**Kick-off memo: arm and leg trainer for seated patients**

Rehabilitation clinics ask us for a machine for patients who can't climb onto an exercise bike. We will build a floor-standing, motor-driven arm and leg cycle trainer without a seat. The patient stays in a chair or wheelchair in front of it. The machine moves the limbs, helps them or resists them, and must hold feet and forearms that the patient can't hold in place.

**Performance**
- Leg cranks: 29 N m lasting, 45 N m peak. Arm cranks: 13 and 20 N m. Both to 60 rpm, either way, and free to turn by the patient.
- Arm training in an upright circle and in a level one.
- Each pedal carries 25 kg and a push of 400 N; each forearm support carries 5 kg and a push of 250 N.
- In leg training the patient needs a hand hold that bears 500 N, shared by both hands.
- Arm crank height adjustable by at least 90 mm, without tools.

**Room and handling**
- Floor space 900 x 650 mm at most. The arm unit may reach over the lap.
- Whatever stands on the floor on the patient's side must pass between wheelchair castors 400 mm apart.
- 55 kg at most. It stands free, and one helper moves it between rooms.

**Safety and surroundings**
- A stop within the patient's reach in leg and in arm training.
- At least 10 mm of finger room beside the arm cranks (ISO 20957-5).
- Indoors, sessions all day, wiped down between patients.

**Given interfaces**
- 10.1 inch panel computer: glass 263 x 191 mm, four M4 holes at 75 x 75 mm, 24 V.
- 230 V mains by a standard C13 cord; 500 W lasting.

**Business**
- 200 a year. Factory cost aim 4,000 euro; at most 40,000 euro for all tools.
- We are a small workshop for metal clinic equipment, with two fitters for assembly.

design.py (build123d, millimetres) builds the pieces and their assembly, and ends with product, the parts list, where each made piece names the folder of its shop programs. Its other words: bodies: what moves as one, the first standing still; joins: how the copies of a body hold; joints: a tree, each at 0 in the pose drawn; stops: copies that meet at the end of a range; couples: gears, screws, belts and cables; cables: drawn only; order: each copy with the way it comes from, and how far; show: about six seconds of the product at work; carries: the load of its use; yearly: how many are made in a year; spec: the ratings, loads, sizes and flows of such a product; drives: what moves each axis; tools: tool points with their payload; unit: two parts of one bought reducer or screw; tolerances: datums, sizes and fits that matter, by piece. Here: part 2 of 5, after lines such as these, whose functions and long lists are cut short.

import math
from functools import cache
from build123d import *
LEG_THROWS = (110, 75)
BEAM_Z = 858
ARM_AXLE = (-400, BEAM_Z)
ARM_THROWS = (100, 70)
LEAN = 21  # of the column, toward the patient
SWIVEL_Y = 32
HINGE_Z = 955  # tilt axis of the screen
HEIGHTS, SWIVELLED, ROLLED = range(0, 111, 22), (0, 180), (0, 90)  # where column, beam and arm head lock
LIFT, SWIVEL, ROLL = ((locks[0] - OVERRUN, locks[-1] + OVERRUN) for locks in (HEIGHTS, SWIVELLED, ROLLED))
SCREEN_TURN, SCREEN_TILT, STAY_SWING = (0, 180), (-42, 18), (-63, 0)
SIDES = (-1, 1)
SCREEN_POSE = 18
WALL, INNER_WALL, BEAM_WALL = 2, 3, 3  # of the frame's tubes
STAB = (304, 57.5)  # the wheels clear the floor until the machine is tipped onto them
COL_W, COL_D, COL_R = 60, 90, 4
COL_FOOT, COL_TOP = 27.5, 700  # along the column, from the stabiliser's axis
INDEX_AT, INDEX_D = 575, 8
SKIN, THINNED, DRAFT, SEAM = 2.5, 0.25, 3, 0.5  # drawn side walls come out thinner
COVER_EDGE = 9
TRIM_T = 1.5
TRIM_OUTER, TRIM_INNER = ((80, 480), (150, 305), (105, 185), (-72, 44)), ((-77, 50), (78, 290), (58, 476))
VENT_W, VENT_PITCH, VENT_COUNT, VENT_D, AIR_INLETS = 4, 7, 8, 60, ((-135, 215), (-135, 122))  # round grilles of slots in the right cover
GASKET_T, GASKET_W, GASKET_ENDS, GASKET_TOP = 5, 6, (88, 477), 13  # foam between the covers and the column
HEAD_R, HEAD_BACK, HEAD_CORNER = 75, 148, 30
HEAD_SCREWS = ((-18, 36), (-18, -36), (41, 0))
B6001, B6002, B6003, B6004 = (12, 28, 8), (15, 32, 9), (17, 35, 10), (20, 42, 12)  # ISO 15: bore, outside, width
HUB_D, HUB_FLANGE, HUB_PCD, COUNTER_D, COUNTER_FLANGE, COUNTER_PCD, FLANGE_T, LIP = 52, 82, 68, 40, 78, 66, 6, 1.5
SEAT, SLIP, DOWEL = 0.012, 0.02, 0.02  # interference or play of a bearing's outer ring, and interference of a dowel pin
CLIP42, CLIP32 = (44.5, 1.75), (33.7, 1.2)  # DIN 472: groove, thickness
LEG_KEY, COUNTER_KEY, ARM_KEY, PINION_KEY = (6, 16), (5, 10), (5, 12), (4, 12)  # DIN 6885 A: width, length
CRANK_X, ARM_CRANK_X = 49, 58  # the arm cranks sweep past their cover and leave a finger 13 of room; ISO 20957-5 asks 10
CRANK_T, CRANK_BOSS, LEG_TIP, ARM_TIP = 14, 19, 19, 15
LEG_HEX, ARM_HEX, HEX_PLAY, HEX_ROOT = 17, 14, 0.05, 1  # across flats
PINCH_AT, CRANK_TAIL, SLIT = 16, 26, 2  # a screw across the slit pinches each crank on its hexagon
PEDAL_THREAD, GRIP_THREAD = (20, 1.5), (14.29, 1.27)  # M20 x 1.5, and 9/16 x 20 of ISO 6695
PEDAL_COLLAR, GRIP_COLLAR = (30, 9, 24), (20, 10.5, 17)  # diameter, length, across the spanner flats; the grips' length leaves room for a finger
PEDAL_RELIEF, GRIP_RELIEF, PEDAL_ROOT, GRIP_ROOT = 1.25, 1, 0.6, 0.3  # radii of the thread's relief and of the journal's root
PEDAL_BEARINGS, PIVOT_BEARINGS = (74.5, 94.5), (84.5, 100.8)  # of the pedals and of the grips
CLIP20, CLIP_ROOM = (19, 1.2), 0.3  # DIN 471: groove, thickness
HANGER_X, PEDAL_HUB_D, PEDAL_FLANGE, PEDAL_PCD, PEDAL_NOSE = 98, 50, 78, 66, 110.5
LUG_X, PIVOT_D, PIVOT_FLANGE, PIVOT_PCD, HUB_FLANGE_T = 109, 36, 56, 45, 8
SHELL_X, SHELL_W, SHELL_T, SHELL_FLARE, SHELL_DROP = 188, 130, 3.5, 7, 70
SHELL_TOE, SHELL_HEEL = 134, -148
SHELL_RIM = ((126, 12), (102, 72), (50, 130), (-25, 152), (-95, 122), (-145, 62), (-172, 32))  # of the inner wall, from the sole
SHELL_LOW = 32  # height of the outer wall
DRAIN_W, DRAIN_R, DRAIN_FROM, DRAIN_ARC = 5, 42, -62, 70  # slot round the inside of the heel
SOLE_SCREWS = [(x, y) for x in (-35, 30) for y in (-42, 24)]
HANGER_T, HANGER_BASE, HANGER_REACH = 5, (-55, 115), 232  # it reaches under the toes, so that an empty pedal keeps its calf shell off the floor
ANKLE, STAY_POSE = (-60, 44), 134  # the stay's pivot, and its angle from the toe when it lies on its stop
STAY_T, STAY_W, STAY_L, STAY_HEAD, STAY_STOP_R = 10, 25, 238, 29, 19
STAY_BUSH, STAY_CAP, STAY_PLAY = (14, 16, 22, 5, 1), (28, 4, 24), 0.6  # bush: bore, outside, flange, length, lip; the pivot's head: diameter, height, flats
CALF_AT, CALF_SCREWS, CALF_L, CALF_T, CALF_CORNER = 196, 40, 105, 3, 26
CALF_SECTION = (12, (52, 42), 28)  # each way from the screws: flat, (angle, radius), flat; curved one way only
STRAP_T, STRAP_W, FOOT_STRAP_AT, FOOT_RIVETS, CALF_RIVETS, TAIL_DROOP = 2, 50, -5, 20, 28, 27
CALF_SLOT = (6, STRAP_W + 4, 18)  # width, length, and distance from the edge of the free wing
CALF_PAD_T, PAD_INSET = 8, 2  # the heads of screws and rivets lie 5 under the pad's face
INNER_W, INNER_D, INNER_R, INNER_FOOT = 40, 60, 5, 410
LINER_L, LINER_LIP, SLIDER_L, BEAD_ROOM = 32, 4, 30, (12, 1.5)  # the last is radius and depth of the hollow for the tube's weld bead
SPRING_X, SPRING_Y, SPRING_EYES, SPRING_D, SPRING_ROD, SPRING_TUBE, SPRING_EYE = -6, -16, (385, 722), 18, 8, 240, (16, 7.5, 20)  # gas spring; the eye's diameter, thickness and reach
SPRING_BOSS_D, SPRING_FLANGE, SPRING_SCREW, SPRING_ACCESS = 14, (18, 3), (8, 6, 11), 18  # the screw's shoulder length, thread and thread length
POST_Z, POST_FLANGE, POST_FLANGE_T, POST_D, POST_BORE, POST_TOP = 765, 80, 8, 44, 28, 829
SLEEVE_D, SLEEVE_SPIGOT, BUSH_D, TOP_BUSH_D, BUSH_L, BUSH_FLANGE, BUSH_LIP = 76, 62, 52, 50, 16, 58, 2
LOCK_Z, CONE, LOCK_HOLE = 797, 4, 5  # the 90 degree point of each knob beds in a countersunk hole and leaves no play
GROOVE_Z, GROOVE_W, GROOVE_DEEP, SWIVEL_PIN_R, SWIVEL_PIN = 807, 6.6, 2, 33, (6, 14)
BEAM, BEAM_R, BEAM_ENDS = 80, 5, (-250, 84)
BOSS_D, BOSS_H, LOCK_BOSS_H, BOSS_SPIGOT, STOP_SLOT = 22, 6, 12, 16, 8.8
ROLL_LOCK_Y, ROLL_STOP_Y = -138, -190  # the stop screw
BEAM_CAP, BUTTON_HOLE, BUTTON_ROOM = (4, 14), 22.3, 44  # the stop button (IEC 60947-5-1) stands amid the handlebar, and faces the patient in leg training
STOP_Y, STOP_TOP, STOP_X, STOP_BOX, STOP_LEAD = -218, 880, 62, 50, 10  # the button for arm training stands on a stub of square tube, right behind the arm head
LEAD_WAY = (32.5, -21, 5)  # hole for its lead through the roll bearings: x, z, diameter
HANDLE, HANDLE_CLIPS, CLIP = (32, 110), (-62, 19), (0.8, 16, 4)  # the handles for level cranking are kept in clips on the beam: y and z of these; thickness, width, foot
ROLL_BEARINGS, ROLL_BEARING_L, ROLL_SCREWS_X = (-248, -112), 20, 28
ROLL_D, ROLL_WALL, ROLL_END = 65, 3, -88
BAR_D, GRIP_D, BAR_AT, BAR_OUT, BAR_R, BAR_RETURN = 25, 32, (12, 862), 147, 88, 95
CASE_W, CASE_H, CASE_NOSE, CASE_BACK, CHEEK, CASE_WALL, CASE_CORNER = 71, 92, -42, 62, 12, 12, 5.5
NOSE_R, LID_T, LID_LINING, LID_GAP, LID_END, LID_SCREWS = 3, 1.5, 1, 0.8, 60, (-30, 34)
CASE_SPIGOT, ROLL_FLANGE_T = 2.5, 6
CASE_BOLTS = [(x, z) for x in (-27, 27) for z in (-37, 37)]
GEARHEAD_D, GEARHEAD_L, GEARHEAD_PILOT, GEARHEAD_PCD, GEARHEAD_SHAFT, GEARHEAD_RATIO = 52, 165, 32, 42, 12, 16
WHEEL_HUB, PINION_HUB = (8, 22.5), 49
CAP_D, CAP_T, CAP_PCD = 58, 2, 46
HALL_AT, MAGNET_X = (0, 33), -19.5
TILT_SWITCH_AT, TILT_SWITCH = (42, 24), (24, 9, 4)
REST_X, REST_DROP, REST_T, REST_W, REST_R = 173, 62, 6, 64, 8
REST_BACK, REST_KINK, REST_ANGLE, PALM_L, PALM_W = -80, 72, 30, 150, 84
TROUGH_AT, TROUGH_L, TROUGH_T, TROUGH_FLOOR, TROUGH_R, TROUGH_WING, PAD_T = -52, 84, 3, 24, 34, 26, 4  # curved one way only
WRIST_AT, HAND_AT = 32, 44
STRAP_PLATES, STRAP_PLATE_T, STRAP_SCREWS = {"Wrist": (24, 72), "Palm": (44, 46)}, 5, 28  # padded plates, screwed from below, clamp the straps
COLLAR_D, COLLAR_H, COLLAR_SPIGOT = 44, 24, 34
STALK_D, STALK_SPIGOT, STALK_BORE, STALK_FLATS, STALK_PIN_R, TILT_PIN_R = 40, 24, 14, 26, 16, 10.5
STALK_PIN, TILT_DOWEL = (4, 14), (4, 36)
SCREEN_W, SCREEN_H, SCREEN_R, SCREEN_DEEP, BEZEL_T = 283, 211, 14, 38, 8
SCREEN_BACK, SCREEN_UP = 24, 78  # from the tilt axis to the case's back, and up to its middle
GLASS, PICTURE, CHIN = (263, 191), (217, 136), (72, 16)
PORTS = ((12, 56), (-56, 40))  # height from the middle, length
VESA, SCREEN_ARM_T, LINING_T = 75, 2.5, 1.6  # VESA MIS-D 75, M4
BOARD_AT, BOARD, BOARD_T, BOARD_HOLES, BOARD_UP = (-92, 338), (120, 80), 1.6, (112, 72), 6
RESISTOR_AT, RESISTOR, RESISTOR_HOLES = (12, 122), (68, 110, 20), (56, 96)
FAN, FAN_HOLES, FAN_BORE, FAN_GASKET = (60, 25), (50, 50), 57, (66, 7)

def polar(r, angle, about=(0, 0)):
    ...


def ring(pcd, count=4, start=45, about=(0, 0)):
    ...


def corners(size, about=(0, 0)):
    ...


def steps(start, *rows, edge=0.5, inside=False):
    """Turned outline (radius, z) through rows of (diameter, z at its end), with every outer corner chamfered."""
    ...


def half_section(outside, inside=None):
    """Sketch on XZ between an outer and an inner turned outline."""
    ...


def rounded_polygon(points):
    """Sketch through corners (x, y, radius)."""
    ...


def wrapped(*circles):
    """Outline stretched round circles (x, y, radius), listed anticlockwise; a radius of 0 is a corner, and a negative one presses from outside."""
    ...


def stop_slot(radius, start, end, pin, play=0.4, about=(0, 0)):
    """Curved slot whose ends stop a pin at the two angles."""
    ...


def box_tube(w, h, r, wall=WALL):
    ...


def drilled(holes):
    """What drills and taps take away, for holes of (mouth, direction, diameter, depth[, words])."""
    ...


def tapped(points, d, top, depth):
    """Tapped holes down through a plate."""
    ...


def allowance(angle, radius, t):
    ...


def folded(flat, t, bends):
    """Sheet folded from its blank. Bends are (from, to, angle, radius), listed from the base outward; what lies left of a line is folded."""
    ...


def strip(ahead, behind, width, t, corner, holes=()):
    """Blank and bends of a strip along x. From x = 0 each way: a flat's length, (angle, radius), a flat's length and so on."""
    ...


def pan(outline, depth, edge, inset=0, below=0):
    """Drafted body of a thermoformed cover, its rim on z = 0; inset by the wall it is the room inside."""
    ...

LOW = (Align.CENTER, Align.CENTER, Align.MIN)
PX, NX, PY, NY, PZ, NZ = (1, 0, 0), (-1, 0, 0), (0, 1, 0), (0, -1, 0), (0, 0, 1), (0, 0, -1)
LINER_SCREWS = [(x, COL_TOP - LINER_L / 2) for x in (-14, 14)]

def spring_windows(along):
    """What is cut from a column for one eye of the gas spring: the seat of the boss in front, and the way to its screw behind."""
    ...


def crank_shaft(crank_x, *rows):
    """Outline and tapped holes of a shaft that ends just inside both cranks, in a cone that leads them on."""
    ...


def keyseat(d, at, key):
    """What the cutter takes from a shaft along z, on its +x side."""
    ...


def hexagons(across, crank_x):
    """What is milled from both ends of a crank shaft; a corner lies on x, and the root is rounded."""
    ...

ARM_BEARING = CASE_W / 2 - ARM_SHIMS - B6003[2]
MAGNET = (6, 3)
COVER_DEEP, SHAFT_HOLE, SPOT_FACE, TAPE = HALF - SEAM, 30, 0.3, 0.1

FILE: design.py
def column_gasket_blank():
    """It lies on the flat of the column's front, across the top of the covers and down both sides."""
    (low, top), half = GASKET_ENDS, COL_W / 2 - COL_R
    side = [(half, top, 1), (half, low, 1), (half - GASKET_W, low, 1), (half - GASKET_W, top - GASKET_TOP, 2)]
    return rounded_polygon([*side, *[(-x, along, r) for x, along, r in side[::-1]]])


def make_column_gasket():
    with BuildPart() as gasket:
        extrude(column_gasket_blank(), GASKET_T)
    return gasket.part


def fan_gasket_blank():
    with BuildSketch() as blank:
        RectangleRounded(FAN_GASKET[0], FAN_GASKET[0], 5)
        Circle(FAN_BORE / 2, mode=Mode.SUBTRACT)
        with Locations(corners(FAN_HOLES)):
            Circle(4.5, mode=Mode.SUBTRACT)
    return blank.sketch


def make_fan_gasket():
    with BuildPart() as gasket:
        extrude(fan_gasket_blank(), FAN_GASKET[1])
    return gasket.part


def trim_blank():
    with BuildSketch() as blank:
        with BuildLine():
            Polyline(TRIM_INNER[2], *TRIM_OUTER[:2])
            ThreePointArc(*TRIM_OUTER[1:])
            Line(TRIM_OUTER[3], TRIM_INNER[0])
            ThreePointArc(*TRIM_INNER)
        make_face()
        fillet(blank.vertices(), 2)
    return blank.sketch


def right_trim_blank():
    """It ends above the fan's grille"""
    with BuildSketch() as blank:
        add(trim_blank())
        split(bisect_by=Plane((0, RESISTOR_AT[1] + VENT_D / 2 + 5), z_dir=PY))
        fillet(blank.vertices().group_by(Axis.Y)[0], 2)
    return blank.sketch


def make_left_trim():
    with BuildPart() as trim:
        extrude(trim_blank(), TRIM_T, dir=PZ)
    return trim.part


def make_right_trim():
    with BuildPart() as trim:
        extrude(right_trim_blank(), TRIM_T, dir=PZ)
    return trim.part


# ---- Cranks, and the pivots of the pedals and the forearm supports; left and right differ in the hand of their threads
CRANKS = {"leg": (LEG_THROWS, LEG_TIP, LEG_HEX, PEDAL_THREAD), "arm": (ARM_THROWS, ARM_TIP, ARM_HEX, GRIP_THREAD)}
PINCH_HOLES = [((-PINCH_AT, CRANK_BOSS, CRANK_T / 2), NY, 6.6, CRANK_BOSS - SLIT / 2), ((-PINCH_AT, -CRANK_BOSS, CRANK_T / 2), PY, 6, CRANK_BOSS, {"tap": CRANK_BOSS})]


def crank_outline(throws, tip):
    corner = 4
    return wrapped((corner - CRANK_TAIL, CRANK_BOSS - corner, corner), (corner - CRANK_TAIL, corner - CRANK_BOSS, corner),
                   *[(0, -CRANK_BOSS, 0)] * (tip < CRANK_BOSS), (throws[0], 0, tip), *[(0, CRANK_BOSS, 0)] * (tip < CRANK_BOSS))


@cache
def make_crank(limb):
    throws, tip, across, (thread_d, _) = CRANKS[limb]
    with BuildPart() as arm:
        extrude(crank_outline(throws, tip), CRANK_T)
        chamfer(arm.edges().group_by(Axis.Z)[-1], 1)
        with BuildSketch():
            RegularPolygon(across / 2, 6, major_radius=False)
            Rectangle(CRANK_TAIL + 1, SLIT, align=(Align.MAX, Align.CENTER))
        extrude(amount=CRANK_T, mode=Mode.SUBTRACT)
        with Locations([(r, 0, CRANK_T) for r in throws]):
            Hole(thread_d / 2)
        add(drilled(PINCH_HOLES), mode=Mode.SUBTRACT)
    return arm.part


def pin_outline(crank_x, thread, collar, abutment, bearing, seat, end):
    """A pin before its relief, its root radius and its flats."""
    return steps(crank_x + 0.5, (thread[0], crank_x + CRANK_T), (collar[0], crank_x + CRANK_T + collar[1]), (abutment, seat), (bearing[0], end))


PEDAL_END, PIVOT_END = PEDAL_BEARINGS[1] + B6004[2], PIVOT_BEARINGS[1] + B6001[2]
PEDAL_CLIP_X, PIVOT_SEAT, PEDAL_SEAT = PEDAL_END + CLIP_ROOM, (B6001[1] - SEAT) / 2, (B6004[1] + SLIP) / 2
PEDAL_GROOVE = PEDAL_CLIP_X - 0.1, PEDAL_CLIP_X + CLIP20[1]
PEDAL_PIN = pin_outline(CRANK_X, PEDAL_THREAD, PEDAL_COLLAR, 25, B6004, PEDAL_BEARINGS[0], PEDAL_NOSE - 0.5)
GRIP_PIN = pin_outline(ARM_CRANK_X, GRIP_THREAD, GRIP_COLLAR, 16.5, B6001, PIVOT_BEARINGS[0], PIVOT_END - 0.5)
PINS = {"pedal": (PEDAL_PIN, PEDAL_THREAD, PEDAL_RELIEF, PEDAL_ROOT, PEDAL_COLLAR), "grip": (GRIP_PIN, GRIP_THREAD, GRIP_RELIEF, GRIP_ROOT, GRIP_COLLAR)}
GRIP_PIN_HOLES = [((0, 0, PIVOT_END - 0.5), NZ, 5, 14, {"tap": 10})]
PEDAL_HUB = (steps(PEDAL_BEARINGS[0] - LIP, (PEDAL_HUB_D, HANGER_X - HUB_FLANGE_T), (PEDAL_FLANGE, HANGER_X), (PEDAL_HUB_D, PEDAL_NOSE)),
             [(18, PEDAL_BEARINGS[0] - LIP), (18, PEDAL_BEARINGS[0]), (PEDAL_SEAT, PEDAL_BEARINGS[0]), (PEDAL_SEAT, PEDAL_GROOVE[0]), (CLIP42[0] / 2, PEDAL_GROOVE[0]),
              (CLIP42[0] / 2, PEDAL_CLIP_X + CLIP42[1]), (PEDAL_SEAT, PEDAL_CLIP_X + CLIP42[1]), (PEDAL_SEAT, PEDAL_NOSE - 0.5), (PEDAL_SEAT + 0.5, PEDAL_NOSE)])
PIVOT_HUB = (steps(PIVOT_BEARINGS[0] - LIP, (PIVOT_D, LUG_X - HUB_FLANGE_T), (PIVOT_FLANGE, LUG_X)),
             [(11, PIVOT_BEARINGS[0] - LIP), (11, PIVOT_BEARINGS[0]), (PIVOT_SEAT, PIVOT_BEARINGS[0]), (PIVOT_SEAT, LUG_X - 0.5), (PIVOT_SEAT + 0.5, LUG_X)])
PEDAL_HUB_HOLES, PIVOT_HUB_HOLES = tapped(ring(PEDAL_PCD), 5, HANGER_X, HUB_FLANGE_T), tapped(ring(PIVOT_PCD), 5, LUG_X, HUB_FLANGE_T)


def pin_body(outline, thread, relief, root, collar):
    r, face = outline[2]
    with BuildPart() as pin:
        with BuildSketch(Plane.XZ) as section:
            with BuildLine():
                Polyline(*outline[2:], (0, outline[-1][1]), (0, outline[0][1]), *outline[:2], (r, face - 2 * relief))
                ThreePointArc((r, face - 2 * relief), (r - relief, face - relief), (r, face))
            make_face()
            fillet(section.vertices().sort_by_distance((*outline[-3], 0))[0], root)
        revolve(axis=Axis.Z)
        with Locations([(s * (collar[2] / 2 + 3), 0, face) for s in SIDES]):
            Box(6, *collar[:2], align=LOW, mode=Mode.SUBTRACT)  # spanner flats
    return pin.part


def make_pedal_pin():
    with BuildPart() as pin:
        add(pin_body(*PINS["pedal"]))
        revolve(half_section([(B6004[0], x) for x in PEDAL_GROOVE], [(CLIP20[0] / 2, x) for x in PEDAL_GROOVE]), Axis.Z, mode=Mode.SUBTRACT)
    return pin.part


def make_grip_pin():
    with BuildPart() as pin:
        add(pin_body(*PINS["grip"]))
        add(drilled(GRIP_PIN_HOLES), mode=Mode.SUBTRACT)
    return pin.part


def make_pedal_hub():
    with BuildPart() as hub:
        revolve(half_section(*PEDAL_HUB), Axis.Z)
        add(drilled(PEDAL_HUB_HOLES), mode=Mode.SUBTRACT)
    return hub.part


def make_pivot_hub():
    with BuildPart() as hub:
        revolve(half_section(*PIVOT_HUB), Axis.Z)
        add(drilled(PIVOT_HUB_HOLES), mode=Mode.SUBTRACT)
    return hub.part


def hub_holes(d, pcd, about=(0, 0)):
    with BuildSketch() as holes:
        with Locations(about):
            Circle(d / 2)
        with Locations(ring(pcd, about=about)):
            Circle(2.75)
    return holes.sketch


# ---- Pedals
STAY_STOP = polar(STAY_STOP_R, STAY_POSE + 180, ANKLE)
HANGER_HOLES = [((*ANKLE, HANGER_T), NZ, 8.4, HANGER_T + 1), *tapped([STAY_STOP], 5, HANGER_T, HANGER_T),
                *[((y, -SHELL_DROP, SHELL_X + x - HANGER_X), NY, 5, HANGER_T + 2, {"tap": HANGER_T + 2}) for x, y in SOLE_SCREWS]]


def hanger_sheet():
    """The upright lies on z = 0, round the pedal pin; the flange is folded up to carry the sole."""
    (back, front), start = HANGER_BASE, HANGER_T - SHELL_DROP
    zone = allowance(90, HANGER_T, HANGER_T)
    end = start - zone - (HANGER_REACH - HANGER_X - 2 * HANGER_T)
    with BuildSketch() as blank:
        add(wrapped((back, start + 10, 0), (front, start + 10, 0), (0, 0, PEDAL_FLANGE / 2 + 3), (*ANKLE, 18)))
        add(rounded_polygon([(back, end, 12), (front, end, 12), (front, start + 10, 0), (back, start + 10, 0)]))
        add(hub_holes(PEDAL_HUB_D + 0.5, PEDAL_PCD), mode=Mode.SUBTRACT)
    return blank.sketch, HANGER_T, [((front, start - zone / 2), (back, start - zone / 2), 90, HANGER_T)]


@cache
def make_right_pedal_hanger():
    with BuildPart() as hanger:
        add(folded(*hanger_sheet()))
        add(drilled(HANGER_HOLES), mode=Mode.SUBTRACT)
    return hanger.part


def make_left_pedal_hanger():
    with BuildPart() as hanger:
        mirror(make_right_pedal_hanger(), Plane.XZ)
    return hanger.part


def shell_tub(inset=0):
    """The foot shell before its rim is shaped: x outward, y to the toe, the underside of the sole on z = 0."""
    half = SHELL_W / 2 - inset * math.tan(math.radians(45 - SHELL_FLARE / 2))
    heel = SHELL_HEEL + SHELL_W / 2 - half
    with BuildPart() as tub:
        plan = rounded_polygon([(-half, heel, half - 10), (half, heel, half - 10), (half, SHELL_TOE + 40, 20 - inset), (-half, SHELL_TOE + 40, 20 - inset)])
        extrude(Plane.XY.offset(inset) * plan, 170, taper=-SHELL_FLARE)
        fillet(tub.edges().group_by(Axis.Z)[0], 10 - inset)
    return tub.part


def shell_rim():
    """All that lies under the rim: a tall inner wall, a heel cup, a low outer wall and an open toe."""
    with BuildPart() as under:
        with BuildSketch(Plane.YZ):
            with BuildLine():
                Spline(*SHELL_RIM)
                Polyline(SHELL_RIM[-1], (-260, SHELL_RIM[-1][1]), (-260, 0), (SHELL_TOE + 7, 0), (SHELL_TOE + 6, 6), SHELL_RIM[0])
            make_face()
        extrude(amount=160, both=True)
        extrude(Plane.XZ * rounded_polygon([(-160, 0, 0), (160, 0, 0), (160, SHELL_LOW, 0), (10, SHELL_LOW, 70), (-62, 160, 0), (-160, 160, 0)]), 300, both=True, mode=Mode.INTERSECT)
        toe = rounded_polygon([(-170, -280, 0), (170, -280, 0), (170, SHELL_TOE - 50, 0), (0, SHELL_TOE + 6, 120), (-170, SHELL_TOE - 50, 0)])
        extrude(toe, 170, taper=3, mode=Mode.INTERSECT)
    return under.part


def shell_drain():
    """The rib of the core that leaves the slot in the sole."""
    centre = -10, SHELL_HEEL + SHELL_W / 2 - 10
    with BuildPart() as rib:
        with BuildSketch():
            with BuildLine(mode=Mode.PRIVATE) as path:
                Line((centre[0] - DRAIN_R, DRAIN_FROM), polar(DRAIN_R, 180, centre))
                CenterArc(centre, DRAIN_R, 180, DRAIN_ARC)
            SlotArc(path.wire(), DRAIN_W)
        extrude(amount=SHELL_T + 1, taper=-DRAFT)
    return rib.part


def shell_wall(side, height, out=0):
    """x and z of a place on the outside of a side wall."""
    return polar(out, 90 - side * (90 + SHELL_FLARE), (side * (SHELL_W / 2 + height * math.tan(math.radians(SHELL_FLARE))), height))


STRAP_RIVET_Z = 20
FOOT_SHELL_HOLES = [*[((x, y, SHELL_T), NZ, 5.5, SHELL_T + 1, {"countersink": 11.2}) for x, y in SOLE_SCREWS],
                    *[((shell_wall(s, STRAP_RIVET_Z)[0], FOOT_STRAP_AT + k * FOOT_RIVETS / 2, STRAP_RIVET_Z), (-s * polar(1, SHELL_FLARE)[0], 0, polar(1, SHELL_FLARE)[1]), 4.5, SHELL_T + 1)
                      for s in SIDES for k in SIDES]]


@cache
def foot_shell_moulding():
    with BuildPart() as shell:
        add(shell_tub())
        add([shell_tub(SHELL_T), shell_drain()], mode=Mode.SUBTRACT)
        add(shell_rim(), mode=Mode.INTERSECT)
    return shell.part


@cache
def make_right_foot_shell():
    with BuildPart() as shell:
        add(foot_shell_moulding())
        add(drilled(FOOT_SHELL_HOLES), mode=Mode.SUBTRACT)
    return shell.part


def make_left_foot_shell():
    with BuildPart() as shell:
        mirror(make_right_foot_shell(), Plane.YZ)
    return shell.part


STAY_HOLES = [((0, 0, STAY_T), NZ, STAY_BUSH[1], STAY_T + 2, {"ream": True})]
STAY_PIVOT_L = STAY_T + 2 * STAY_BUSH[4] + STAY_PLAY
STAY_PIVOT = steps(0, (STAY_BUSH[0] - 0.02, STAY_PIVOT_L), (STAY_CAP[0], STAY_PIVOT_L + STAY_CAP[1]))
STAY_PIVOT_HOLES = tapped([(0, 0)], 8, STAY_PIVOT[-1][1], STAY_PIVOT[-1][1])


def make_stay_pivot():
    """Screwed tight to the hanger, it leaves the stay its end play."""
    with BuildPart() as pivot:
        revolve(half_section(STAY_PIVOT), Axis.Z)
        with Locations([(s * (STAY_CAP[2] / 2 + 3), 0, STAY_PIVOT_L) for s in SIDES]):
            Box(6, *STAY_CAP[:2], align=LOW, mode=Mode.SUBTRACT)  # spanner flats
        add(drilled(STAY_PIVOT_HOLES), mode=Mode.SUBTRACT)
    return pivot.part


def stay_blank():
    with BuildSketch() as blank:
        Circle(STAY_HEAD)
        with Locations((STAY_L / 2, 0)):
            SlotOverall(STAY_L, STAY_W)
        fillet([v for v in blank.vertices() if 20 < v.X < 40], 12)
        add(stop_slot(STAY_STOP_R, 180, 180 - STAY_SWING[0], 8.5), mode=Mode.SUBTRACT)
    return blank.sketch


def stay_slot():
    """It sets the calf shell's height."""
    with BuildSketch() as slot:
        with Locations((CALF_AT - 20, 0)):
            SlotCenterToCenter(CALF_SCREWS + 60, 5.5)
    return slot.sketch


def make_calf_stay():
    with BuildPart() as stay:
        extrude(stay_blank(), STAY_T)
        extrude(stay_slot(), STAY_T, mode=Mode.SUBTRACT)
        add(drilled(STAY_HOLES), mode=Mode.SUBTRACT)
    return stay.part


def bent(sheet):
    with BuildPart() as piece:
        add(folded(*sheet))
    return piece.part


CALF_LEAD = CALF_SECTION[0]
CALF_RIVET = CALF_LEAD + allowance(*CALF_SECTION[1], CALF_T) + CALF_SECTION[2] / 2


def calf_shell_sheet():
    """The strap is riveted to the outside of one wing, and goes round the calf and through the slot in the other."""
    holes = [hole for s in SIDES for hole in ((0, s * CALF_SCREWS / 2, 5.5), (CALF_RIVET, s * CALF_RIVETS / 2, 4.2))]
    return strip(CALF_SECTION, CALF_SECTION, CALF_L, CALF_T, CALF_CORNER, [*holes, (CALF_SLOT[2] - CALF_RIVET - CALF_SECTION[2] / 2, 0, *CALF_SLOT[:2])])


def calf_pad_sheet():
    """Closed-cell foam, open over the heads and the slot."""
    lead, (angle, radius), wing = CALF_SECTION
    half, start = (lead, (angle, radius - CALF_PAD_T), wing - PAD_INSET), lead + allowance(angle, radius - CALF_PAD_T, CALF_PAD_T)
    holes = [hole for s in SIDES for hole in ((0, s * CALF_SCREWS / 2, 11), (start + wing / 2, s * CALF_RIVETS / 2, 9))]
    return strip(half, half, CALF_L - 2 * PAD_INSET, CALF_PAD_T, CALF_CORNER - PAD_INSET, [*holes, (CALF_SLOT[2] - start - wing, 0, *CALF_SLOT[:2])])


def loop(base, radius, width, lap=25):
    """Hook-and-loop strap, closed on itself."""
    return strip((base / 2, (180, radius), base / 2 + lap / 2), (base / 2, (180, radius + STRAP_T / 2 + 0.1), base / 2 + lap / 2), width, STRAP_T, 5,
                 [(0, s * STRAP_SCREWS / 2, 4.2) for s in SIDES])


def calf_strap_sheet():
    """Back-to-back hook and loop, 440 long: from the slot it folds back on itself, round calves of up to 450. Unfastened and folded, it hangs in a curl under the shell."""
    curl, fold = 46, STRAP_T
    return strip((46, (-195, curl), 66, (-180, fold), 66, (100, curl - 2 * fold - STRAP_T), 10), (10,), STRAP_W, STRAP_T, 5, [(0, s * CALF_RIVETS / 2, 4) for s in SIDES])


STRAP_ARCH = (180 + 2 * SHELL_FLARE) / 2, 24  # angle and radius of each shoulder of the foot strap
STRAP_LEG, STRAP_TIP = 12, 8  # from its rivet up to the shoulder, and down to its end
STRAP_FOOT = shell_wall(1, STRAP_RIVET_Z, -SHELL_T - STRAP_T)
STRAP_SHOULDER = polar(STRAP_ARCH[1], 180 - SHELL_FLARE, polar(STRAP_LEG, 90 - SHELL_FLARE, STRAP_FOOT))


def foot_strap_sheet():
    """Loop tape, riveted to the inner wall; its other end is free, so that the foot goes in from above."""
    arch, hole = (STRAP_SHOULDER[0], (-STRAP_ARCH[0], STRAP_ARCH[1])), STRAP_SHOULDER[0] + allowance(*STRAP_ARCH, STRAP_T) + STRAP_LEG
    return strip((*arch, STRAP_LEG + STRAP_TIP), (*arch, STRAP_LEG - 5), 38, STRAP_T, 5, [(hole, s * FOOT_RIVETS / 2, 4) for s in SIDES])


def strap_tail_sheet():
    """Hook tape, riveted to the outer wall; it is folded up and pressed on the foot strap. Unfastened, it hangs down."""
    return strip((140,), (20,), STRAP_W, STRAP_T, 10, [(*p, 4) for p in ring(FOOT_RIVETS, 2, -TAIL_DROOP)])


def make_calf_shell():
    return bent(calf_shell_sheet())


def make_calf_pad():
    return bent(calf_pad_sheet())


def make_calf_strap():
    return bent(calf_strap_sheet())


def make_foot_strap():
    return bent(foot_strap_sheet())


def make_strap_tail():
    with BuildPart() as tail:
        extrude(strap_tail_sheet()[0], STRAP_T)
    return tail.part


# ---- Inner column, swivel and beam
INNER_TOP = (POST_Z - STAB[1]) / math.cos(math.radians(LEAN))
INDEX_HOLES = [INDEX_AT - lift for lift in HEIGHTS]
SLIDER_SCREW = INNER_FOOT + SLIDER_L / 2
INNER_COLUMN_HOLES = [*[((0, INNER_D / 2, z), NY, INDEX_D + 0.5, INNER_WALL + 1) for z in INDEX_HOLES],
                      *[((0, s * INNER_D / 2, SLIDER_SCREW), (0, -s, 0), 4, INNER_WALL + 2, {"tap": INNER_WALL + 2}) for s in SIDES]]
LIFT_SLOT = (INDEX_AT - sum(LIFT) / 2, LIFT[1] - LIFT[0] + 8, STOP_SLOT)  # middle, length and width, for the M8 stop screw


def make_inner_column():
    with BuildPart() as tube:
        extrude(Plane.XY.offset(INNER_FOOT) * box_tube(INNER_W, INNER_D, INNER_R, INNER_WALL), INNER_TOP + INNER_D - INNER_FOOT)
        split(bisect_by=Plane((0, 0, INNER_TOP), z_dir=(0, *polar(1, 90 - LEAN))), keep=Keep.BOTTOM)
        with BuildSketch(Plane.YZ):
            with Locations((0, LIFT_SLOT[0])):
                SlotOverall(*LIFT_SLOT[1:], 90)
        extrude(amount=INNER_W, mode=Mode.SUBTRACT)
        add([*spring_windows(SPRING_EYES[1]), *drilled(INNER_COLUMN_HOLES)], mode=Mode.SUBTRACT)
    return tube.part


def spring_boss(depth):
    """Outline and tapped hole of the boss in a column of that depth; z = 0 is the outside of the wall."""
    (flange, high), (shoulder, d, reach) = SPRING_FLANGE, SPRING_SCREW
    end = depth / 2 + SPRING_Y - shoulder / 2
    return steps(-high, (flange, 0), (SPRING_BOSS_D, end)), [((0, 0, end), NZ, d, reach + 8, {"tap": reach + 4})]


SPRING_BOSSES = {"Lower spring boss": spring_boss(COL_D), "Upper spring boss": spring_boss(INNER_D)}


def make_spring_boss(name):
    outline, holes = SPRING_BOSSES[name]
    with BuildPart() as boss:
        revolve(half_section(outline), Axis.Z)
        add(drilled(holes), mode=Mode.SUBTRACT)
    return boss.part


def liner_outline(play):
    with BuildSketch() as outline:
        RectangleRounded(COL_W - 2 * WALL - play, COL_D - 2 * WALL - play, COL_R)
        with Locations([(s * (COL_W / 2 - WALL + BEAD_ROOM[0] - BEAD_ROOM[1]), 0) for s in SIDES]):
            Circle(BEAD_ROOM[0], mode=Mode.SUBTRACT)
    return outline.sketch


def liner_window(play):
    with BuildSketch() as window:
        RectangleRounded(INNER_W + play, INNER_D + play, INNER_R - 0.5)
    return window.sketch


# Both columns are precision tube, EN 10305-5, and liner and slider are milled to suit each batch; the locking pin screws down and takes up the play.
LINER_FIT, LINER_RUN = 0.3, 0.5
LINER_FACE = COL_D / 2 - WALL
LINER_HOLES = [((x, LINER_FACE - LINER_FIT / 2, z - COL_TOP), NY, 2.8, 9.5) for x, z in LINER_SCREWS]
SLIDER_HOLES = [((0, s * (LINER_FACE - LINER_RUN / 2), SLIDER_L / 2), (0, -s, 0), 4.5, 14, {"countersink": 10}) for s in SIDES]


def make_column_liner():
    with BuildPart() as liner:
        with BuildSketch():
            RectangleRounded(COL_W, COL_D, COL_R)
        extrude(amount=LINER_LIP)
        extrude(liner_outline(LINER_FIT), -LINER_L)
        extrude(liner_window(LINER_RUN), LINER_L, both=True, mode=Mode.SUBTRACT)
        add(drilled(LINER_HOLES), mode=Mode.SUBTRACT)
    return liner.part


def make_column_slider():
    with BuildPart() as slider:
        extrude(liner_outline(LINER_RUN), SLIDER_L)
        extrude(liner_window(LINER_FIT), SLIDER_L, mode=Mode.SUBTRACT)
        add(drilled(SLIDER_HOLES), mode=Mode.SUBTRACT)
    return slider.part


BEAM_UNDER, BEAM_TOP, POST_SEAT = BEAM_Z - BEAM / 2, BEAM_Z + BEAM / 2, POST_Z + POST_FLANGE_T
SLEEVE_Z, TOP_BUSH_Z, SWIVEL_PIN_AT, SLOT_DEEP = POST_SEAT + BUSH_LIP, POST_TOP - BUSH_LIP - BUSH_L, 0, 5
SWIVEL_POST = (steps(POST_Z, (POST_FLANGE, POST_SEAT), (POST_D, GROOVE_Z - GROOVE_W / 2), (POST_D - 2 * GROOVE_DEEP, GROOVE_Z + GROOVE_W / 2), (POST_D, POST_TOP)),
               steps(POST_Z, (POST_BORE, POST_TOP), edge=1, inside=True))
# The sleeve is bored after welding. Both bushes are pressed in from below, the plain one up to a lip; the press closes their bores by 0.05.
BUSH_PRESS, BUSH_PLAY = 0.06, 0.15
SWIVEL_SLEEVE = (steps(SLEEVE_Z, (SLEEVE_D, BEAM_UNDER), (SLEEVE_SPIGOT, POST_TOP)),
                 steps(SLEEVE_Z, (BUSH_D, TOP_BUSH_Z), (TOP_BUSH_D, TOP_BUSH_Z + BUSH_L), (POST_D + 2, POST_TOP), inside=True))
SWIVEL_BUSH = steps(0, (BUSH_FLANGE, BUSH_LIP), (BUSH_D + BUSH_PRESS, BUSH_LIP + BUSH_L)), steps(0, (POST_D + BUSH_PLAY, BUSH_LIP + BUSH_L), inside=True)
TOP_BUSH = steps(0, (TOP_BUSH_D + BUSH_PRESS, BUSH_L)), steps(0, (POST_D + BUSH_PLAY, BUSH_L), inside=True)
SLEEVE_HOLES = [((-SLEEVE_D / 2, 0, LOCK_Z), PX, 10, 16, {"tap": 16}), ((0, SLEEVE_D / 2, GROOVE_Z), NY, 6, 16, {"tap": 16})]
LOCK_SEAT = {"countersink": 2 * CONE + 2}
SWIVEL_POST_HOLES = [((*polar(SWIVEL_PIN_R, SWIVEL_PIN_AT), POST_Z), PZ, SWIVEL_PIN[0] - DOWEL, POST_FLANGE_T + 2, {"ream": True}),
                     *[((*polar(POST_D / 2, 180 + turn), LOCK_Z), (*polar(1, turn), 0), LOCK_HOLE, 10, LOCK_SEAT) for turn in SWIVELLED]]


def swivel_slot():
    return stop_slot(SWIVEL_PIN_R, SWIVEL_PIN_AT - SWIVEL[1], SWIVEL_PIN_AT - SWIVEL[0], SWIVEL_PIN[0])


def make_swivel_post():
    with BuildPart() as post:
        revolve(half_section(*SWIVEL_POST), Axis.Z)
        add(drilled(SWIVEL_POST_HOLES), mode=Mode.SUBTRACT)
    return post.part


def make_swivel_sleeve():
    with BuildPart() as sleeve:
        revolve(half_section(*SWIVEL_SLEEVE), Axis.Z)
        extrude(Plane.XY.offset(SLEEVE_Z) * swivel_slot(), SLOT_DEEP, dir=PZ, mode=Mode.SUBTRACT)
        add(drilled(SLEEVE_HOLES), mode=Mode.SUBTRACT)
    return sleeve.part


def make_swivel_bush():
    with BuildPart() as bush:
        revolve(half_section(*SWIVEL_BUSH), Axis.Z)
    return bush.part

def make_top_bush():
    with BuildPart() as bush:
        revolve(half_section(*TOP_BUSH), Axis.Z)
    return bush.part


# The beam is drawn along y and what lies in it along z, about the beam's own axis.
ROLL_SCREWS = [(s * ROLL_SCREWS_X, y + ROLL_BEARING_L / 2) for y in ROLL_BEARINGS for s in SIDES]
BEAM_WINDOWS = {NZ: [(SWIVEL_Y, 0, SLEEVE_SPIGOT + 0.2), (ROLL_STOP_Y, 0, BOSS_SPIGOT + 0.2)], PZ: [(SWIVEL_Y, 0, COLLAR_SPIGOT + 0.2)],
                NX: [(BAR_AT[0], BAR_AT[1] - BEAM_Z, BAR_D + 0.2), (ROLL_LOCK_Y, 0, BOSS_SPIGOT + 0.2)],
                PX: [(BAR_AT[0], BAR_AT[1] - BEAM_Z, BAR_D + 0.2), (STOP_Y + STOP_LEAD, LEAD_WAY[1] + 3, STOP_LEAD + 4)]}  # by face: y, z, diameter
BEAM_CAP_SCREWS = [(s * ROLL_SCREWS_X, BEAM_ENDS[1] - BEAM_CAP[1] / 2) for s in SIDES]
BEAM_HOLES = [*[((x, y, -BEAM / 2), PZ, 4, BEAM_WALL + 1) for x, y in (*ROLL_SCREWS, *BEAM_CAP_SCREWS)],
              *[((BEAM / 2, HANDLE_CLIPS[0], s * HANDLE_CLIPS[1]), NX, 4, BEAM_WALL + 2, {"tap": BEAM_WALL + 2}) for s in SIDES]]


def make_beam():
    with BuildPart() as beam:
        extrude(Plane.XZ.offset(-BEAM_ENDS[1]) * box_tube(BEAM, BEAM, BEAM_R, BEAM_WALL), BEAM_ENDS[1] - BEAM_ENDS[0])
        for face, windows in BEAM_WINDOWS.items():
            for y, z, d in windows:
                with Locations(Plane((0, y, z), z_dir=face)):
                    Cylinder(d / 2, BEAM, align=LOW, mode=Mode.SUBTRACT)
        add(drilled(BEAM_HOLES), mode=Mode.SUBTRACT)
    return beam.part


def make_stop_housing():
    """Drawn along x from the beam's middle, its top on z = 0."""
    with BuildPart() as stub:
        extrude(Plane.YZ.offset(BEAM / 2) * Pos(0, -STOP_BOX / 2) * box_tube(STOP_BOX, STOP_BOX, COL_R), STOP_BOX)
        with Locations((STOP_X, 0)):
            Hole(BUTTON_HOLE / 2, WALL + 1)
    return stub.part


def handlebar_tube(d, bore, start=0):
    with BuildPart() as bar:
        with BuildLine() as path:
            Line((start, 0), (BAR_OUT, 0))
            CenterArc((BAR_OUT, BAR_R), BAR_R, -90, 180)
            Line((BAR_OUT, 2 * BAR_R), (BAR_OUT - BAR_RETURN, 2 * BAR_R))
        with BuildSketch(Plane.YZ.offset(start)):
            Circle(d / 2)
            Circle(bore / 2, mode=Mode.SUBTRACT)
        sweep(path=path.wire())
    return bar.part


def make_handlebar():
    return handlebar_tube(BAR_D, BAR_D - 2 * WALL)


# The beam is precision tube, EN 10305-5. The blocks and the cap's spigot are milled to suit each batch, 0.4 under the inside of the welded beams.
ROLL_BLOCK, ROLL_BORE, ROLL_LEAD_IN, BEAD_FLAT = BEAM - 2 * BEAM_WALL - 0.4, ROLL_D + 0.4, 0.8, 14
ROLL_BEARING_HOLES = [hole for s in SIDES for hole in (((s * ROLL_SCREWS_X, ROLL_BLOCK / 2, ROLL_BEARING_L / 2), NY, 2.8, 12.5),
                                                       ((s * LEAD_WAY[0], -LEAD_WAY[1], ROLL_BEARING_L), NZ, LEAD_WAY[2], ROLL_BEARING_L + 1))]


def block_outline():
    """It bears near its corners only; every side is hollowed for the tube's weld bead, and for walls that welding has drawn in."""
    radius, deep = BEAD_ROOM
    with BuildSketch() as outline:
        RectangleRounded(ROLL_BLOCK, ROLL_BLOCK, BEAM_R)
        with PolarLocations(ROLL_BLOCK / 2 + radius - deep, 4):
            SlotCenterToCenter(BEAD_FLAT, 2 * radius, 90, mode=Mode.SUBTRACT)
    return outline.sketch


def make_roll_bearing():
    with BuildPart() as block:
        extrude(block_outline(), ROLL_BEARING_L)
        chamfer(block.edges().group_by(Axis.Z)[-1], ROLL_LEAD_IN)
        with Locations((0, 0, ROLL_BEARING_L)):
            CounterSinkHole(ROLL_BORE / 2, ROLL_BORE / 2 + ROLL_LEAD_IN, counter_sink_angle=90)
        add(drilled(ROLL_BEARING_HOLES), mode=Mode.SUBTRACT)
    return block.part


BEAM_CAP_HOLES = [((s * ROLL_SCREWS_X, ROLL_BLOCK / 2, -BEAM_CAP[1] / 2), NY, 2.8, 12.5) for s in SIDES]


def make_beam_cap():
    with BuildPart() as cap:
        with BuildSketch():
            RectangleRounded(BEAM, BEAM, BEAM_R)
            Circle(BUTTON_HOLE / 2, mode=Mode.SUBTRACT)
        extrude(amount=BEAM_CAP[0])
        chamfer(cap.faces().sort_by(Axis.Z)[-1].outer_wire().edges(), 1)
        with BuildSketch():
            add(block_outline())
            Circle(BUTTON_ROOM / 2, mode=Mode.SUBTRACT)
        extrude(amount=-BEAM_CAP[1])
        add(drilled(BEAM_CAP_HOLES), mode=Mode.SUBTRACT)
    return cap.part


ROLL_START = ARM_AXLE[0] + CASE_BACK + CASE_SPIGOT + 0.5
ROLL_SLOT = 2 * polar(ROLL_D / 2, (ROLL[1] - ROLL[0]) / 2 + math.degrees(math.asin(8 / ROLL_D)))[1]  # its ends meet the M8 stop screw
ROLL_TUBE_HOLES = [((0, ROLL_D / 2, ROLL_START + 30), NY, 10, ROLL_WALL + 1),  # for the sleeved lead of the index switch
                   *[((*polar(ROLL_D / 2, 45 + turn), ROLL_LOCK_Y), (*polar(-1, 45 + turn), 0), LOCK_HOLE, ROLL_WALL + 1, LOCK_SEAT) for turn in ROLLED]]


def make_roll_tube():
    with BuildPart() as tube:
        with BuildSketch(Plane.XY.offset(ROLL_START)):
            Circle(ROLL_D / 2)
            Circle(ROLL_D / 2 - ROLL_WALL, mode=Mode.SUBTRACT)
        extrude(amount=ROLL_END - ROLL_START)
        with BuildSketch(Plane.YZ):
            with Locations((0, ROLL_STOP_Y)):
                RectangleRounded(ROLL_SLOT, STOP_SLOT, 2.5)
        extrude(amount=ROLL_D, mode=Mode.SUBTRACT)
        add(drilled(ROLL_TUBE_HOLES), mode=Mode.SUBTRACT)
    return tube.part


def roll_flange_blank():
    with BuildSketch() as blank:
        RectangleRounded(CASE_W + 6, CASE_H + 2, 8)
        Circle(ROLL_D / 2 + 0.1, mode=Mode.SUBTRACT)
        with Locations(CASE_BOLTS):
            Circle(3.3, mode=Mode.SUBTRACT)
    return blank.sketch


def make_roll_flange():
    with BuildPart() as flange:
        extrude(roll_flange_blank(), ROLL_FLANGE_T)
    return flange.part


# ---- Arm drive
FORK = CASE_W / 2 - CHEEK
HALL_SCREWS = [(HALL_AT[0] + s * 8, HALL_AT[1]) for s in SIDES]
TILT_SWITCH_SCREWS = [(TILT_SWITCH_AT[0] + s * 8, TILT_SWITCH_AT[1]) for s in SIDES]
CAP_SCREWS = ring(CAP_PCD, 3, 180)
LID_SCREWS_AT = [(s * (FORK + CHEEK / 2), y) for s in SIDES for y in LID_SCREWS]
GEAR_CASE_HOLES = [*[((s * CASE_W / 2, y, z), (-s, 0, 0), 4, CHEEK + 2, {"tap": CHEEK + 2}) for s in SIDES for y, z in (*CAP_SCREWS, *HEAD_SCREWS)],
                   *[((x, CASE_BACK, z), NY, 6, 16, {"tap": 12}) for x, z in CASE_BOLTS],
                   *[((x, y, s * CASE_H / 2), (0, 0, -s), 3, 9, {"tap": 7}) for s in SIDES for x, y in LID_SCREWS_AT],
                   *[((x, CASE_BACK + CASE_SPIGOT, z), NY, 5.5, CASE_WALL + CASE_SPIGOT + 1) for x, z in ring(GEARHEAD_PCD)],
                   *[((-CASE_W / 2, y, z), PX, 3, CHEEK + 2, {"tap": CHEEK + 2}) for y, z in HALL_SCREWS],
                   *[((-CASE_W / 2, y, z), PX, 3, 8, {"tap": 6}) for y, z in TILT_SWITCH_SCREWS]]


def make_gear_case():
    with BuildPart() as case:
        with Locations((0, CASE_NOSE, 0)):
            Box(CASE_W, CASE_BACK - CASE_NOSE, CASE_H, align=(Align.CENTER, Align.MIN, Align.CENTER))
        fillet(case.edges().filter_by(Axis.X).group_by(Axis.Y)[0], NOSE_R)
        inner = CASE_BACK - CASE_WALL
        extrude(rounded_polygon([(-FORK, CASE_NOSE - 5, 0), (FORK, CASE_NOSE - 5, 0), (FORK, inner, CASE_CORNER), (-FORK, inner, CASE_CORNER)]), CASE_H, both=True, mode=Mode.SUBTRACT)
        with BuildSketch(Plane.XZ.offset(-CASE_BACK)):
            Circle(ROLL_D / 2 - 0.05)
        extrude(amount=-CASE_SPIGOT)
        with Locations((0, CASE_BACK, 0)):
            Cylinder(GEARHEAD_PILOT / 2 + 0.01, 3 * CASE_WALL, rotation=(90, 0, 0), mode=Mode.SUBTRACT)
        with Locations([Plane((s * CASE_W / 2, 0, 0), z_dir=(s, 0, 0)) for s in SIDES]):
            CounterSinkHole((B6003[1] + SLIP) / 2, B6003[1] / 2 + 0.5, CHEEK + 1, 90)
        add(drilled(GEAR_CASE_HOLES), mode=Mode.SUBTRACT)
    return case.part


def lid_sheet(t, radius, screw, lead):
    """A U that closes the nose, the top and the bottom of the gear case; its middle lies on the nose, with x up and y to the right."""
    nose, leg = CASE_H / 2 - NOSE_R, CASE_NOSE + NOSE_R
    half, start = (nose, (90, radius), LID_END - leg), nose + allowance(90, radius, t) - leg
    return strip(half, half, CASE_W, t, 3, [*[(s * (start + y), x, screw) for s in SIDES for x, y in LID_SCREWS_AT], (start + HALL_AT[0], HALL_LEAD_X, lead)])


HALL_LEAD_X = 3 - FORK


def gear_lid_sheet():
    return lid_sheet(LID_T, NOSE_R + LID_GAP, 3.6, 5)


def lid_lining_sheet():
    """It grips the lead of the index switch."""
    return lid_sheet(LID_LINING, NOSE_R, 3.6, 2.5)


def make_gear_lid():
    return bent(gear_lid_sheet())


def make_lid_lining():
    return bent(lid_lining_sheet())


def bearing_cap_blank():
    with BuildSketch() as blank:
        Circle(CAP_D / 2)
        Circle(14.5, mode=Mode.SUBTRACT)
        with Locations(CAP_SCREWS):
            Circle(2.25, mode=Mode.SUBTRACT)
    return blank.sketch


def make_bearing_cap():
    with BuildPart() as cap:
        extrude(bearing_cap_blank(), CAP_T)
    return cap.part


ARM_COLLAR = 22
ARM_SHAFT, ARM_SHAFT_HOLES = crank_shaft(ARM_CRANK_X, (B6003[0], -ARM_BEARING), (ARM_COLLAR, WHEEL_HUB[0]))
ARM_MAGNET_HOLE = [((ARM_COLLAR / 2, 0, MAGNET_X), NX, MAGNET[0] + 0.1, MAGNET[1] + 0.5)]
ARM_KEY_X = sum(WHEEL_HUB) / 2


def make_arm_shaft():
    with BuildPart() as shaft:
        revolve(half_section(ARM_SHAFT), Axis.Z)
        add([*hexagons(ARM_HEX, ARM_CRANK_X), keyseat(B6003[0], ARM_KEY_X, ARM_KEY), *drilled(ARM_SHAFT_HOLES + ARM_MAGNET_HOLE)], mode=Mode.SUBTRACT)
    return shaft.part


def head_cover_body(inset=0, below=0):
    back = HEAD_BACK - HEAD_CORNER
    return pan(wrapped((0, 0, HEAD_R), (back, HEAD_CORNER - HEAD_R, HEAD_CORNER), (back, HEAD_R - HEAD_CORNER, HEAD_CORNER)), COVER_DEEP, COVER_EDGE, inset, below)


HEAD_NOTCH = (ROLL_D + 2, ROLL_D / 2 + 1 - SEAM)  # width and depth, round the roll tube


def make_head_cover():
    with BuildPart() as cover:
        add(head_cover_body())
        add(head_cover_body(SKIN, 1), mode=Mode.SUBTRACT)
        with Locations((HEAD_BACK, 0)):
            Box(20, *HEAD_NOTCH, align=LOW, mode=Mode.SUBTRACT)
        with Locations((0, 0, COVER_DEEP)):
            Hole(SHAFT_HOLE / 2 - 2)
        with Locations([(*p, COVER_DEEP) for p in HEAD_SCREWS]):
            Hole(2.5)
    return cover.part


# ---- Forearm supports: x outward from the middle of the rest, y toward the hand, the rest's underside on z = 0
REST_KINK_ZONE = allowance(REST_ANGLE, REST_T, REST_T)
TROUGH_SCREWS = [TROUGH_AT + s * 16 for s in SIDES]
PALM = Pos(0, REST_KINK, 2 * REST_T) * Rot(REST_ANGLE, 0, 0) * Pos(0, HAND_AT, -REST_T)
REST_HOLES = [*tapped([(0, y) for y in TROUGH_SCREWS], 4, REST_T, REST_T), *[((0, WRIST_AT + s * STRAP_SCREWS / 2, REST_T), NZ, 4.5, REST_T + 1) for s in SIDES],
              *[(tuple((PALM * Pos(0, s * STRAP_SCREWS / 2)).position), (0, *polar(1, REST_ANGLE - 90)), 4.5, REST_T + 1) for s in SIDES]]
STRAP_PLATE_HOLES = tapped([(0, s * STRAP_SCREWS / 2) for s in SIDES], 4, STRAP_PLATE_T, STRAP_PLATE_T)


def rest_sheet():
    """A spine under the forearm, a palm plate folded up ahead of it, and a lug folded up to the grip pin."""
    zone, lug, half = allowance(90, REST_R, REST_T), PIVOT_FLANGE / 2 + 2, REST_W / 2
    start = LUG_X + REST_T + REST_R - REST_X
    pin, palm = start - zone - (REST_DROP - REST_T - REST_R), REST_KINK + REST_KINK_ZONE + 6
    tip = palm + PALM_L - PALM_W / 2
    with BuildSketch() as blank:
        add(rounded_polygon([(-half, REST_BACK, 15), (half, REST_BACK, 15), (half, palm, 0), (-half, palm, 0), (-half, lug, 15), (pin, lug, 0), (pin, -lug, 0), (-half, -lug, 15)]))
        with Locations((pin, 0)):
            Circle(lug)
        add(wrapped((-half, palm, 0), (half, palm, 0), (0, tip, PALM_W / 2)))
        add(hub_holes(20, PIVOT_PCD, (pin, 0)), mode=Mode.SUBTRACT)
        with Locations((0, tip)):
            SlotOverall(48, 34, mode=Mode.SUBTRACT)  # the fingers curl through here
    kink = REST_KINK + REST_KINK_ZONE / 2
    return blank.sketch, REST_T, [((-half, kink), (half, kink), REST_ANGLE, REST_T), ((start - zone / 2, -lug), (start - zone / 2, lug), 90, REST_R)]


@cache
def make_right_forearm_rest():
    with BuildPart() as rest:
        add(folded(*rest_sheet()))
        add(drilled(REST_HOLES), mode=Mode.SUBTRACT)
    return rest.part


def make_left_forearm_rest():
    with BuildPart() as rest:
        mirror(make_right_forearm_rest(), Plane.YZ)
    return rest.part


def trough(radius, t, wing, length, hole):
    half = (TROUGH_FLOOR / 2, (80, radius), wing)
    return strip(half, half, length, t, wing - 2, [(0, y - TROUGH_AT, hole) for y in TROUGH_SCREWS])


def forearm_shell_sheet():
    return trough(TROUGH_R, TROUGH_T, TROUGH_WING, TROUGH_L, 4.5)


def forearm_pad_sheet():
    return trough(TROUGH_R - PAD_T, PAD_T, TROUGH_WING - PAD_INSET, TROUGH_L - 2 * PAD_INSET, 10)


def wrist_strap_sheet():
    return loop(24, 38, 76)


def hand_strap_sheet():
    return loop(44, 22, STRAP_W)


def make_forearm_shell():
    return bent(forearm_shell_sheet())


def make_forearm_pad():
    return bent(forearm_pad_sheet())


def strap_plate_blank(name):
    with BuildSketch() as blank:
        RectangleRounded(*STRAP_PLATES[name], 8)
    return blank.sketch


def make_strap_plate(name):
    with BuildPart() as plate:
        extrude(strap_plate_blank(name), STRAP_PLATE_T)
        add(drilled(STRAP_PLATE_HOLES), mode=Mode.SUBTRACT)
    return plate.part


def make_strap_pad(name):
    with BuildPart() as pad:
        extrude(strap_plate_blank(name), PAD_T)
    return pad.part


def make_wrist_strap():
    return bent(wrist_strap_sheet())


def make_hand_strap():
    return bent(hand_strap_sheet())


# ---- Screen
COLLAR_TOP, STALK_FOOT, STALK_GROOVE_Z, STALK_RING_Z, STALK_PIN_AT = BEAM_TOP + COLLAR_H, BEAM_TOP - WALL, BEAM_TOP + 13, BEAM_TOP + 3, 270
STALK_COLLAR = steps(STALK_FOOT, (COLLAR_SPIGOT, BEAM_TOP), (COLLAR_D, COLLAR_TOP)), steps(STALK_FOOT, (STALK_SPIGOT + 0.1, COLLAR_TOP), edge=1, inside=True)
COLLAR_HOLES = [((COLLAR_D / 2, 0, STALK_GROOVE_Z), NX, 6, 13, {"tap": 13}), ((0, COLLAR_D / 2, STALK_GROOVE_Z), NY, 5, 13, {"tap": 13})]  # retaining screw and thumb screw
STALK_GROOVES = ((STALK_RING_Z, 2.7, 20.9), (STALK_GROOVE_Z, 6.4, 20))  # middle, width, diameter: for the friction ring and for both screws
STALK = steps(STALK_FOOT, (STALK_SPIGOT, COLLAR_TOP), (STALK_D, HINGE_Z))[:-2] + [(STALK_D / 2, HINGE_Z)]
STALK_FLATS_Z, STALK_OUTLET_Z, TILT_PIN = HINGE_Z - 21, HINGE_Z - 18, polar(TILT_PIN_R, 90)
STALK_HOLES = [((0, 0, STALK_FOOT), PZ, STALK_BORE, HINGE_Z - 11 - STALK_FOOT), ((0, STALK_D / 2, STALK_OUTLET_Z), NY, 12, STALK_D / 2 - 2),
               ((STALK_FLATS / 2, 0, HINGE_Z), NX, 6.1, STALK_FLATS + 1), ((STALK_FLATS / 2, TILT_PIN[0], HINGE_Z + TILT_PIN[1]), NX, TILT_DOWEL[0] - DOWEL, STALK_FLATS + 1, {"ream": True}),
               ((*polar(STALK_PIN_R, STALK_PIN_AT), COLLAR_TOP), PZ, STALK_PIN[0] - DOWEL, 12, {"ream": True})]


def collar_slot():
    return stop_slot(STALK_PIN_R, STALK_PIN_AT + SCREEN_TURN[0], STALK_PIN_AT + SCREEN_TURN[1], STALK_PIN[0])


def make_stalk_collar():
    with BuildPart() as collar:
        revolve(half_section(*STALK_COLLAR), Axis.Z)
        extrude(Plane.XY.offset(COLLAR_TOP) * collar_slot(), SLOT_DEEP, dir=NZ, mode=Mode.SUBTRACT)
        add(drilled(COLLAR_HOLES), mode=Mode.SUBTRACT)
    return collar.part


def make_screen_stalk():
    with BuildPart() as stalk:
        with BuildSketch(Plane.XZ):
            with BuildLine():
                Polyline((0, HINGE_Z + STALK_D / 2), (0, STALK_FOOT), *STALK)
                CenterArc((0, HINGE_Z), STALK_D / 2, 0, 90)
            make_face()
            for z, width, d in STALK_GROOVES:
                with Locations((d / 2, z)):
                    Rectangle(5, width, align=(Align.MIN, Align.CENTER), mode=Mode.SUBTRACT)
        revolve(axis=Axis.Z)
        with Locations([(s * (STALK_FLATS / 2 + 5), 0, STALK_FLATS_Z) for s in SIDES]):
            Box(10, STALK_D, 2 * STALK_D, align=LOW, mode=Mode.SUBTRACT)
        add(drilled(STALK_HOLES), mode=Mode.SUBTRACT)
    return stalk.part


SCREEN_ARM_X = STALK_FLATS / 2 + LINING_T


def screen_arm_sheet():
    """The web lies on z = 0, round the tilt axis, x backward and y up the screen; the flange is folded up against the case."""
    t, low, high = SCREEN_ARM_T, SCREEN_UP - VESA / 2 - 10, SCREEN_UP + VESA / 2 + 10
    start, zone = 2 * t - SCREEN_BACK, allowance(90, t, t)
    holes = start - zone - (VESA / 2 - SCREEN_ARM_X - 2 * t)
    with BuildSketch() as blank:
        add(wrapped((0, 0, 18), (start + 12, high, 0), (start, high, 0), (start, low, 0)))
        add(rounded_polygon([(holes - 9, low, 6), (start, low, 0), (start, high, 0), (holes - 9, high, 6)]))
        Circle(3.1, mode=Mode.SUBTRACT)
        add(stop_slot(TILT_PIN_R, 90 + SCREEN_POSE - SCREEN_TILT[1], 90 + SCREEN_POSE - SCREEN_TILT[0], TILT_DOWEL[0]), mode=Mode.SUBTRACT)
        with Locations([(holes, SCREEN_UP + s * VESA / 2) for s in SIDES]):
            Circle(2.5, mode=Mode.SUBTRACT)
    return blank.sketch, t, [((start - zone / 2, low), (start - zone / 2, high), 90, t)]


@cache
def make_right_screen_arm():
    return bent(screen_arm_sheet())


def make_left_screen_arm():
    with BuildPart() as arm:
        mirror(make_right_screen_arm(), Plane.XZ)
    return arm.part


# The case is drawn with its rim on z = 0 and its back on top; y runs down the screen.
SCREEN_LEAD, PORT_Z, PORT_W = (0, 22), 25, 8


def screen_case_body(inset=0, below=0):
    with BuildSketch() as rim:
        RectangleRounded(SCREEN_W - 2, SCREEN_H - 2, SCREEN_R - 1)
    return pan(rim.sketch, SCREEN_DEEP, 7, inset, below)


def make_screen_case():
    with BuildPart() as case:
        add(screen_case_body())
        add(screen_case_body(SKIN, 1), mode=Mode.SUBTRACT)
        with Locations([(*p, SCREEN_DEEP) for p in corners((VESA, VESA))]):
            Hole(2.5)
        with Locations((*SCREEN_LEAD, SCREEN_DEEP)):
            Hole(8)
        with BuildSketch(Plane.YZ):
            for up, length in PORTS:
                with Locations((-up, PORT_Z)):
                    SlotOverall(length, PORT_W)
        extrude(amount=-SCREEN_W, mode=Mode.SUBTRACT)
    return case.part


BEZEL_EDGE = 4


def bezel_outline():
    (w, h), half, low = CHIN, SCREEN_W / 2, SCREEN_H / 2
    return rounded_polygon([(-half, low, SCREEN_R), (-half, -low, SCREEN_R), (-w / 2, -low, 7), (-w / 2, -low - h, 7), (w / 2, -low - h, 7), (w / 2, -low, 7), (half, -low, SCREEN_R), (half, low, SCREEN_R)])


def bezel_window():
    with BuildSketch() as window:
        RectangleRounded(GLASS[0] + 2, GLASS[1] + 2, 5)
    return window.sketch


def make_screen_bezel():
    with BuildPart() as bezel:
        extrude(bezel_outline(), BEZEL_T)
        fillet(bezel.edges().group_by(Axis.Z)[-1], BEZEL_EDGE)
        extrude(bezel_window(), BEZEL_T, mode=Mode.SUBTRACT)
    return bezel.part


def make_controller_board():
    with BuildPart() as board:
        Box(*BOARD, BOARD_T, align=LOW)
        with Locations([(*p, BOARD_T) for p in corners(BOARD_HOLES)]):
            Hole(1.6)
    return board.part


# ---- Standard parts, to their catalogue sizes
HEADS = {"ISO4762": {3: (5.5, 3), 4: (7, 4), 5: (8.5, 5), 6: (10, 6), 8: (13, 8)}, "ISO7380": {3: (5.7, 1.65), 4: (7.6, 2.2), 5: (9.5, 2.75), 6: (10.5, 3.3), 8: (14, 4.4)},
         "ISO10642": {4: (8.96, 2.48), 5: (11.2, 3.1)}, "TAPPING": {2.9: (5.5, 2.4), 3.5: (6.6, 2.9)}}


@cache
def make_screw(kind, d, length):
    r, high = (HEADS[kind][d][0] / 2, HEADS[kind][d][1]) if kind in HEADS else (d / 2, 0)
    head = {"ISO10642": [(d / 2, -high), (r, 0)], "ISO4026": [(r, 0)], "ISO4762": [(d / 2, 0), (r, 0), (r, 0.9 * high), (0.9 * r, high)]}.get(
        kind, [(d / 2, 0), (r, 0), (r, 0.15 * high), (0.9 * r, 0.4 * high), (0.42 * r + 0.4, high)])
    tip = [(0.35, -length), (d / 2, 0.8 * d - length)] if kind == "TAPPING" else [(d / 2 - 0.5, -length), (d / 2, 0.5 - length)]
    with BuildPart() as screw:
        revolve(half_section(tip + head), Axis.Z)
        with BuildSketch(Plane.XY.offset(head[-1][1])):
            RegularPolygon(d * (0.38 if kind == "ISO4762" else 0.26), 6, major_radius=False)
        extrude(amount=-0.4 * d, mode=Mode.SUBTRACT)
    return screw.part


def make_hex_bolt(d, length, flats, high):
    with BuildPart() as bolt:
        revolve(half_section([(d / 2 - 0.6, -length), (d / 2, 0.6 - length), (d / 2, 0)]), Axis.Z)
        with BuildSketch():
            RegularPolygon(flats / 2, 6, major_radius=False)
        extrude(amount=high)
    return bolt.part
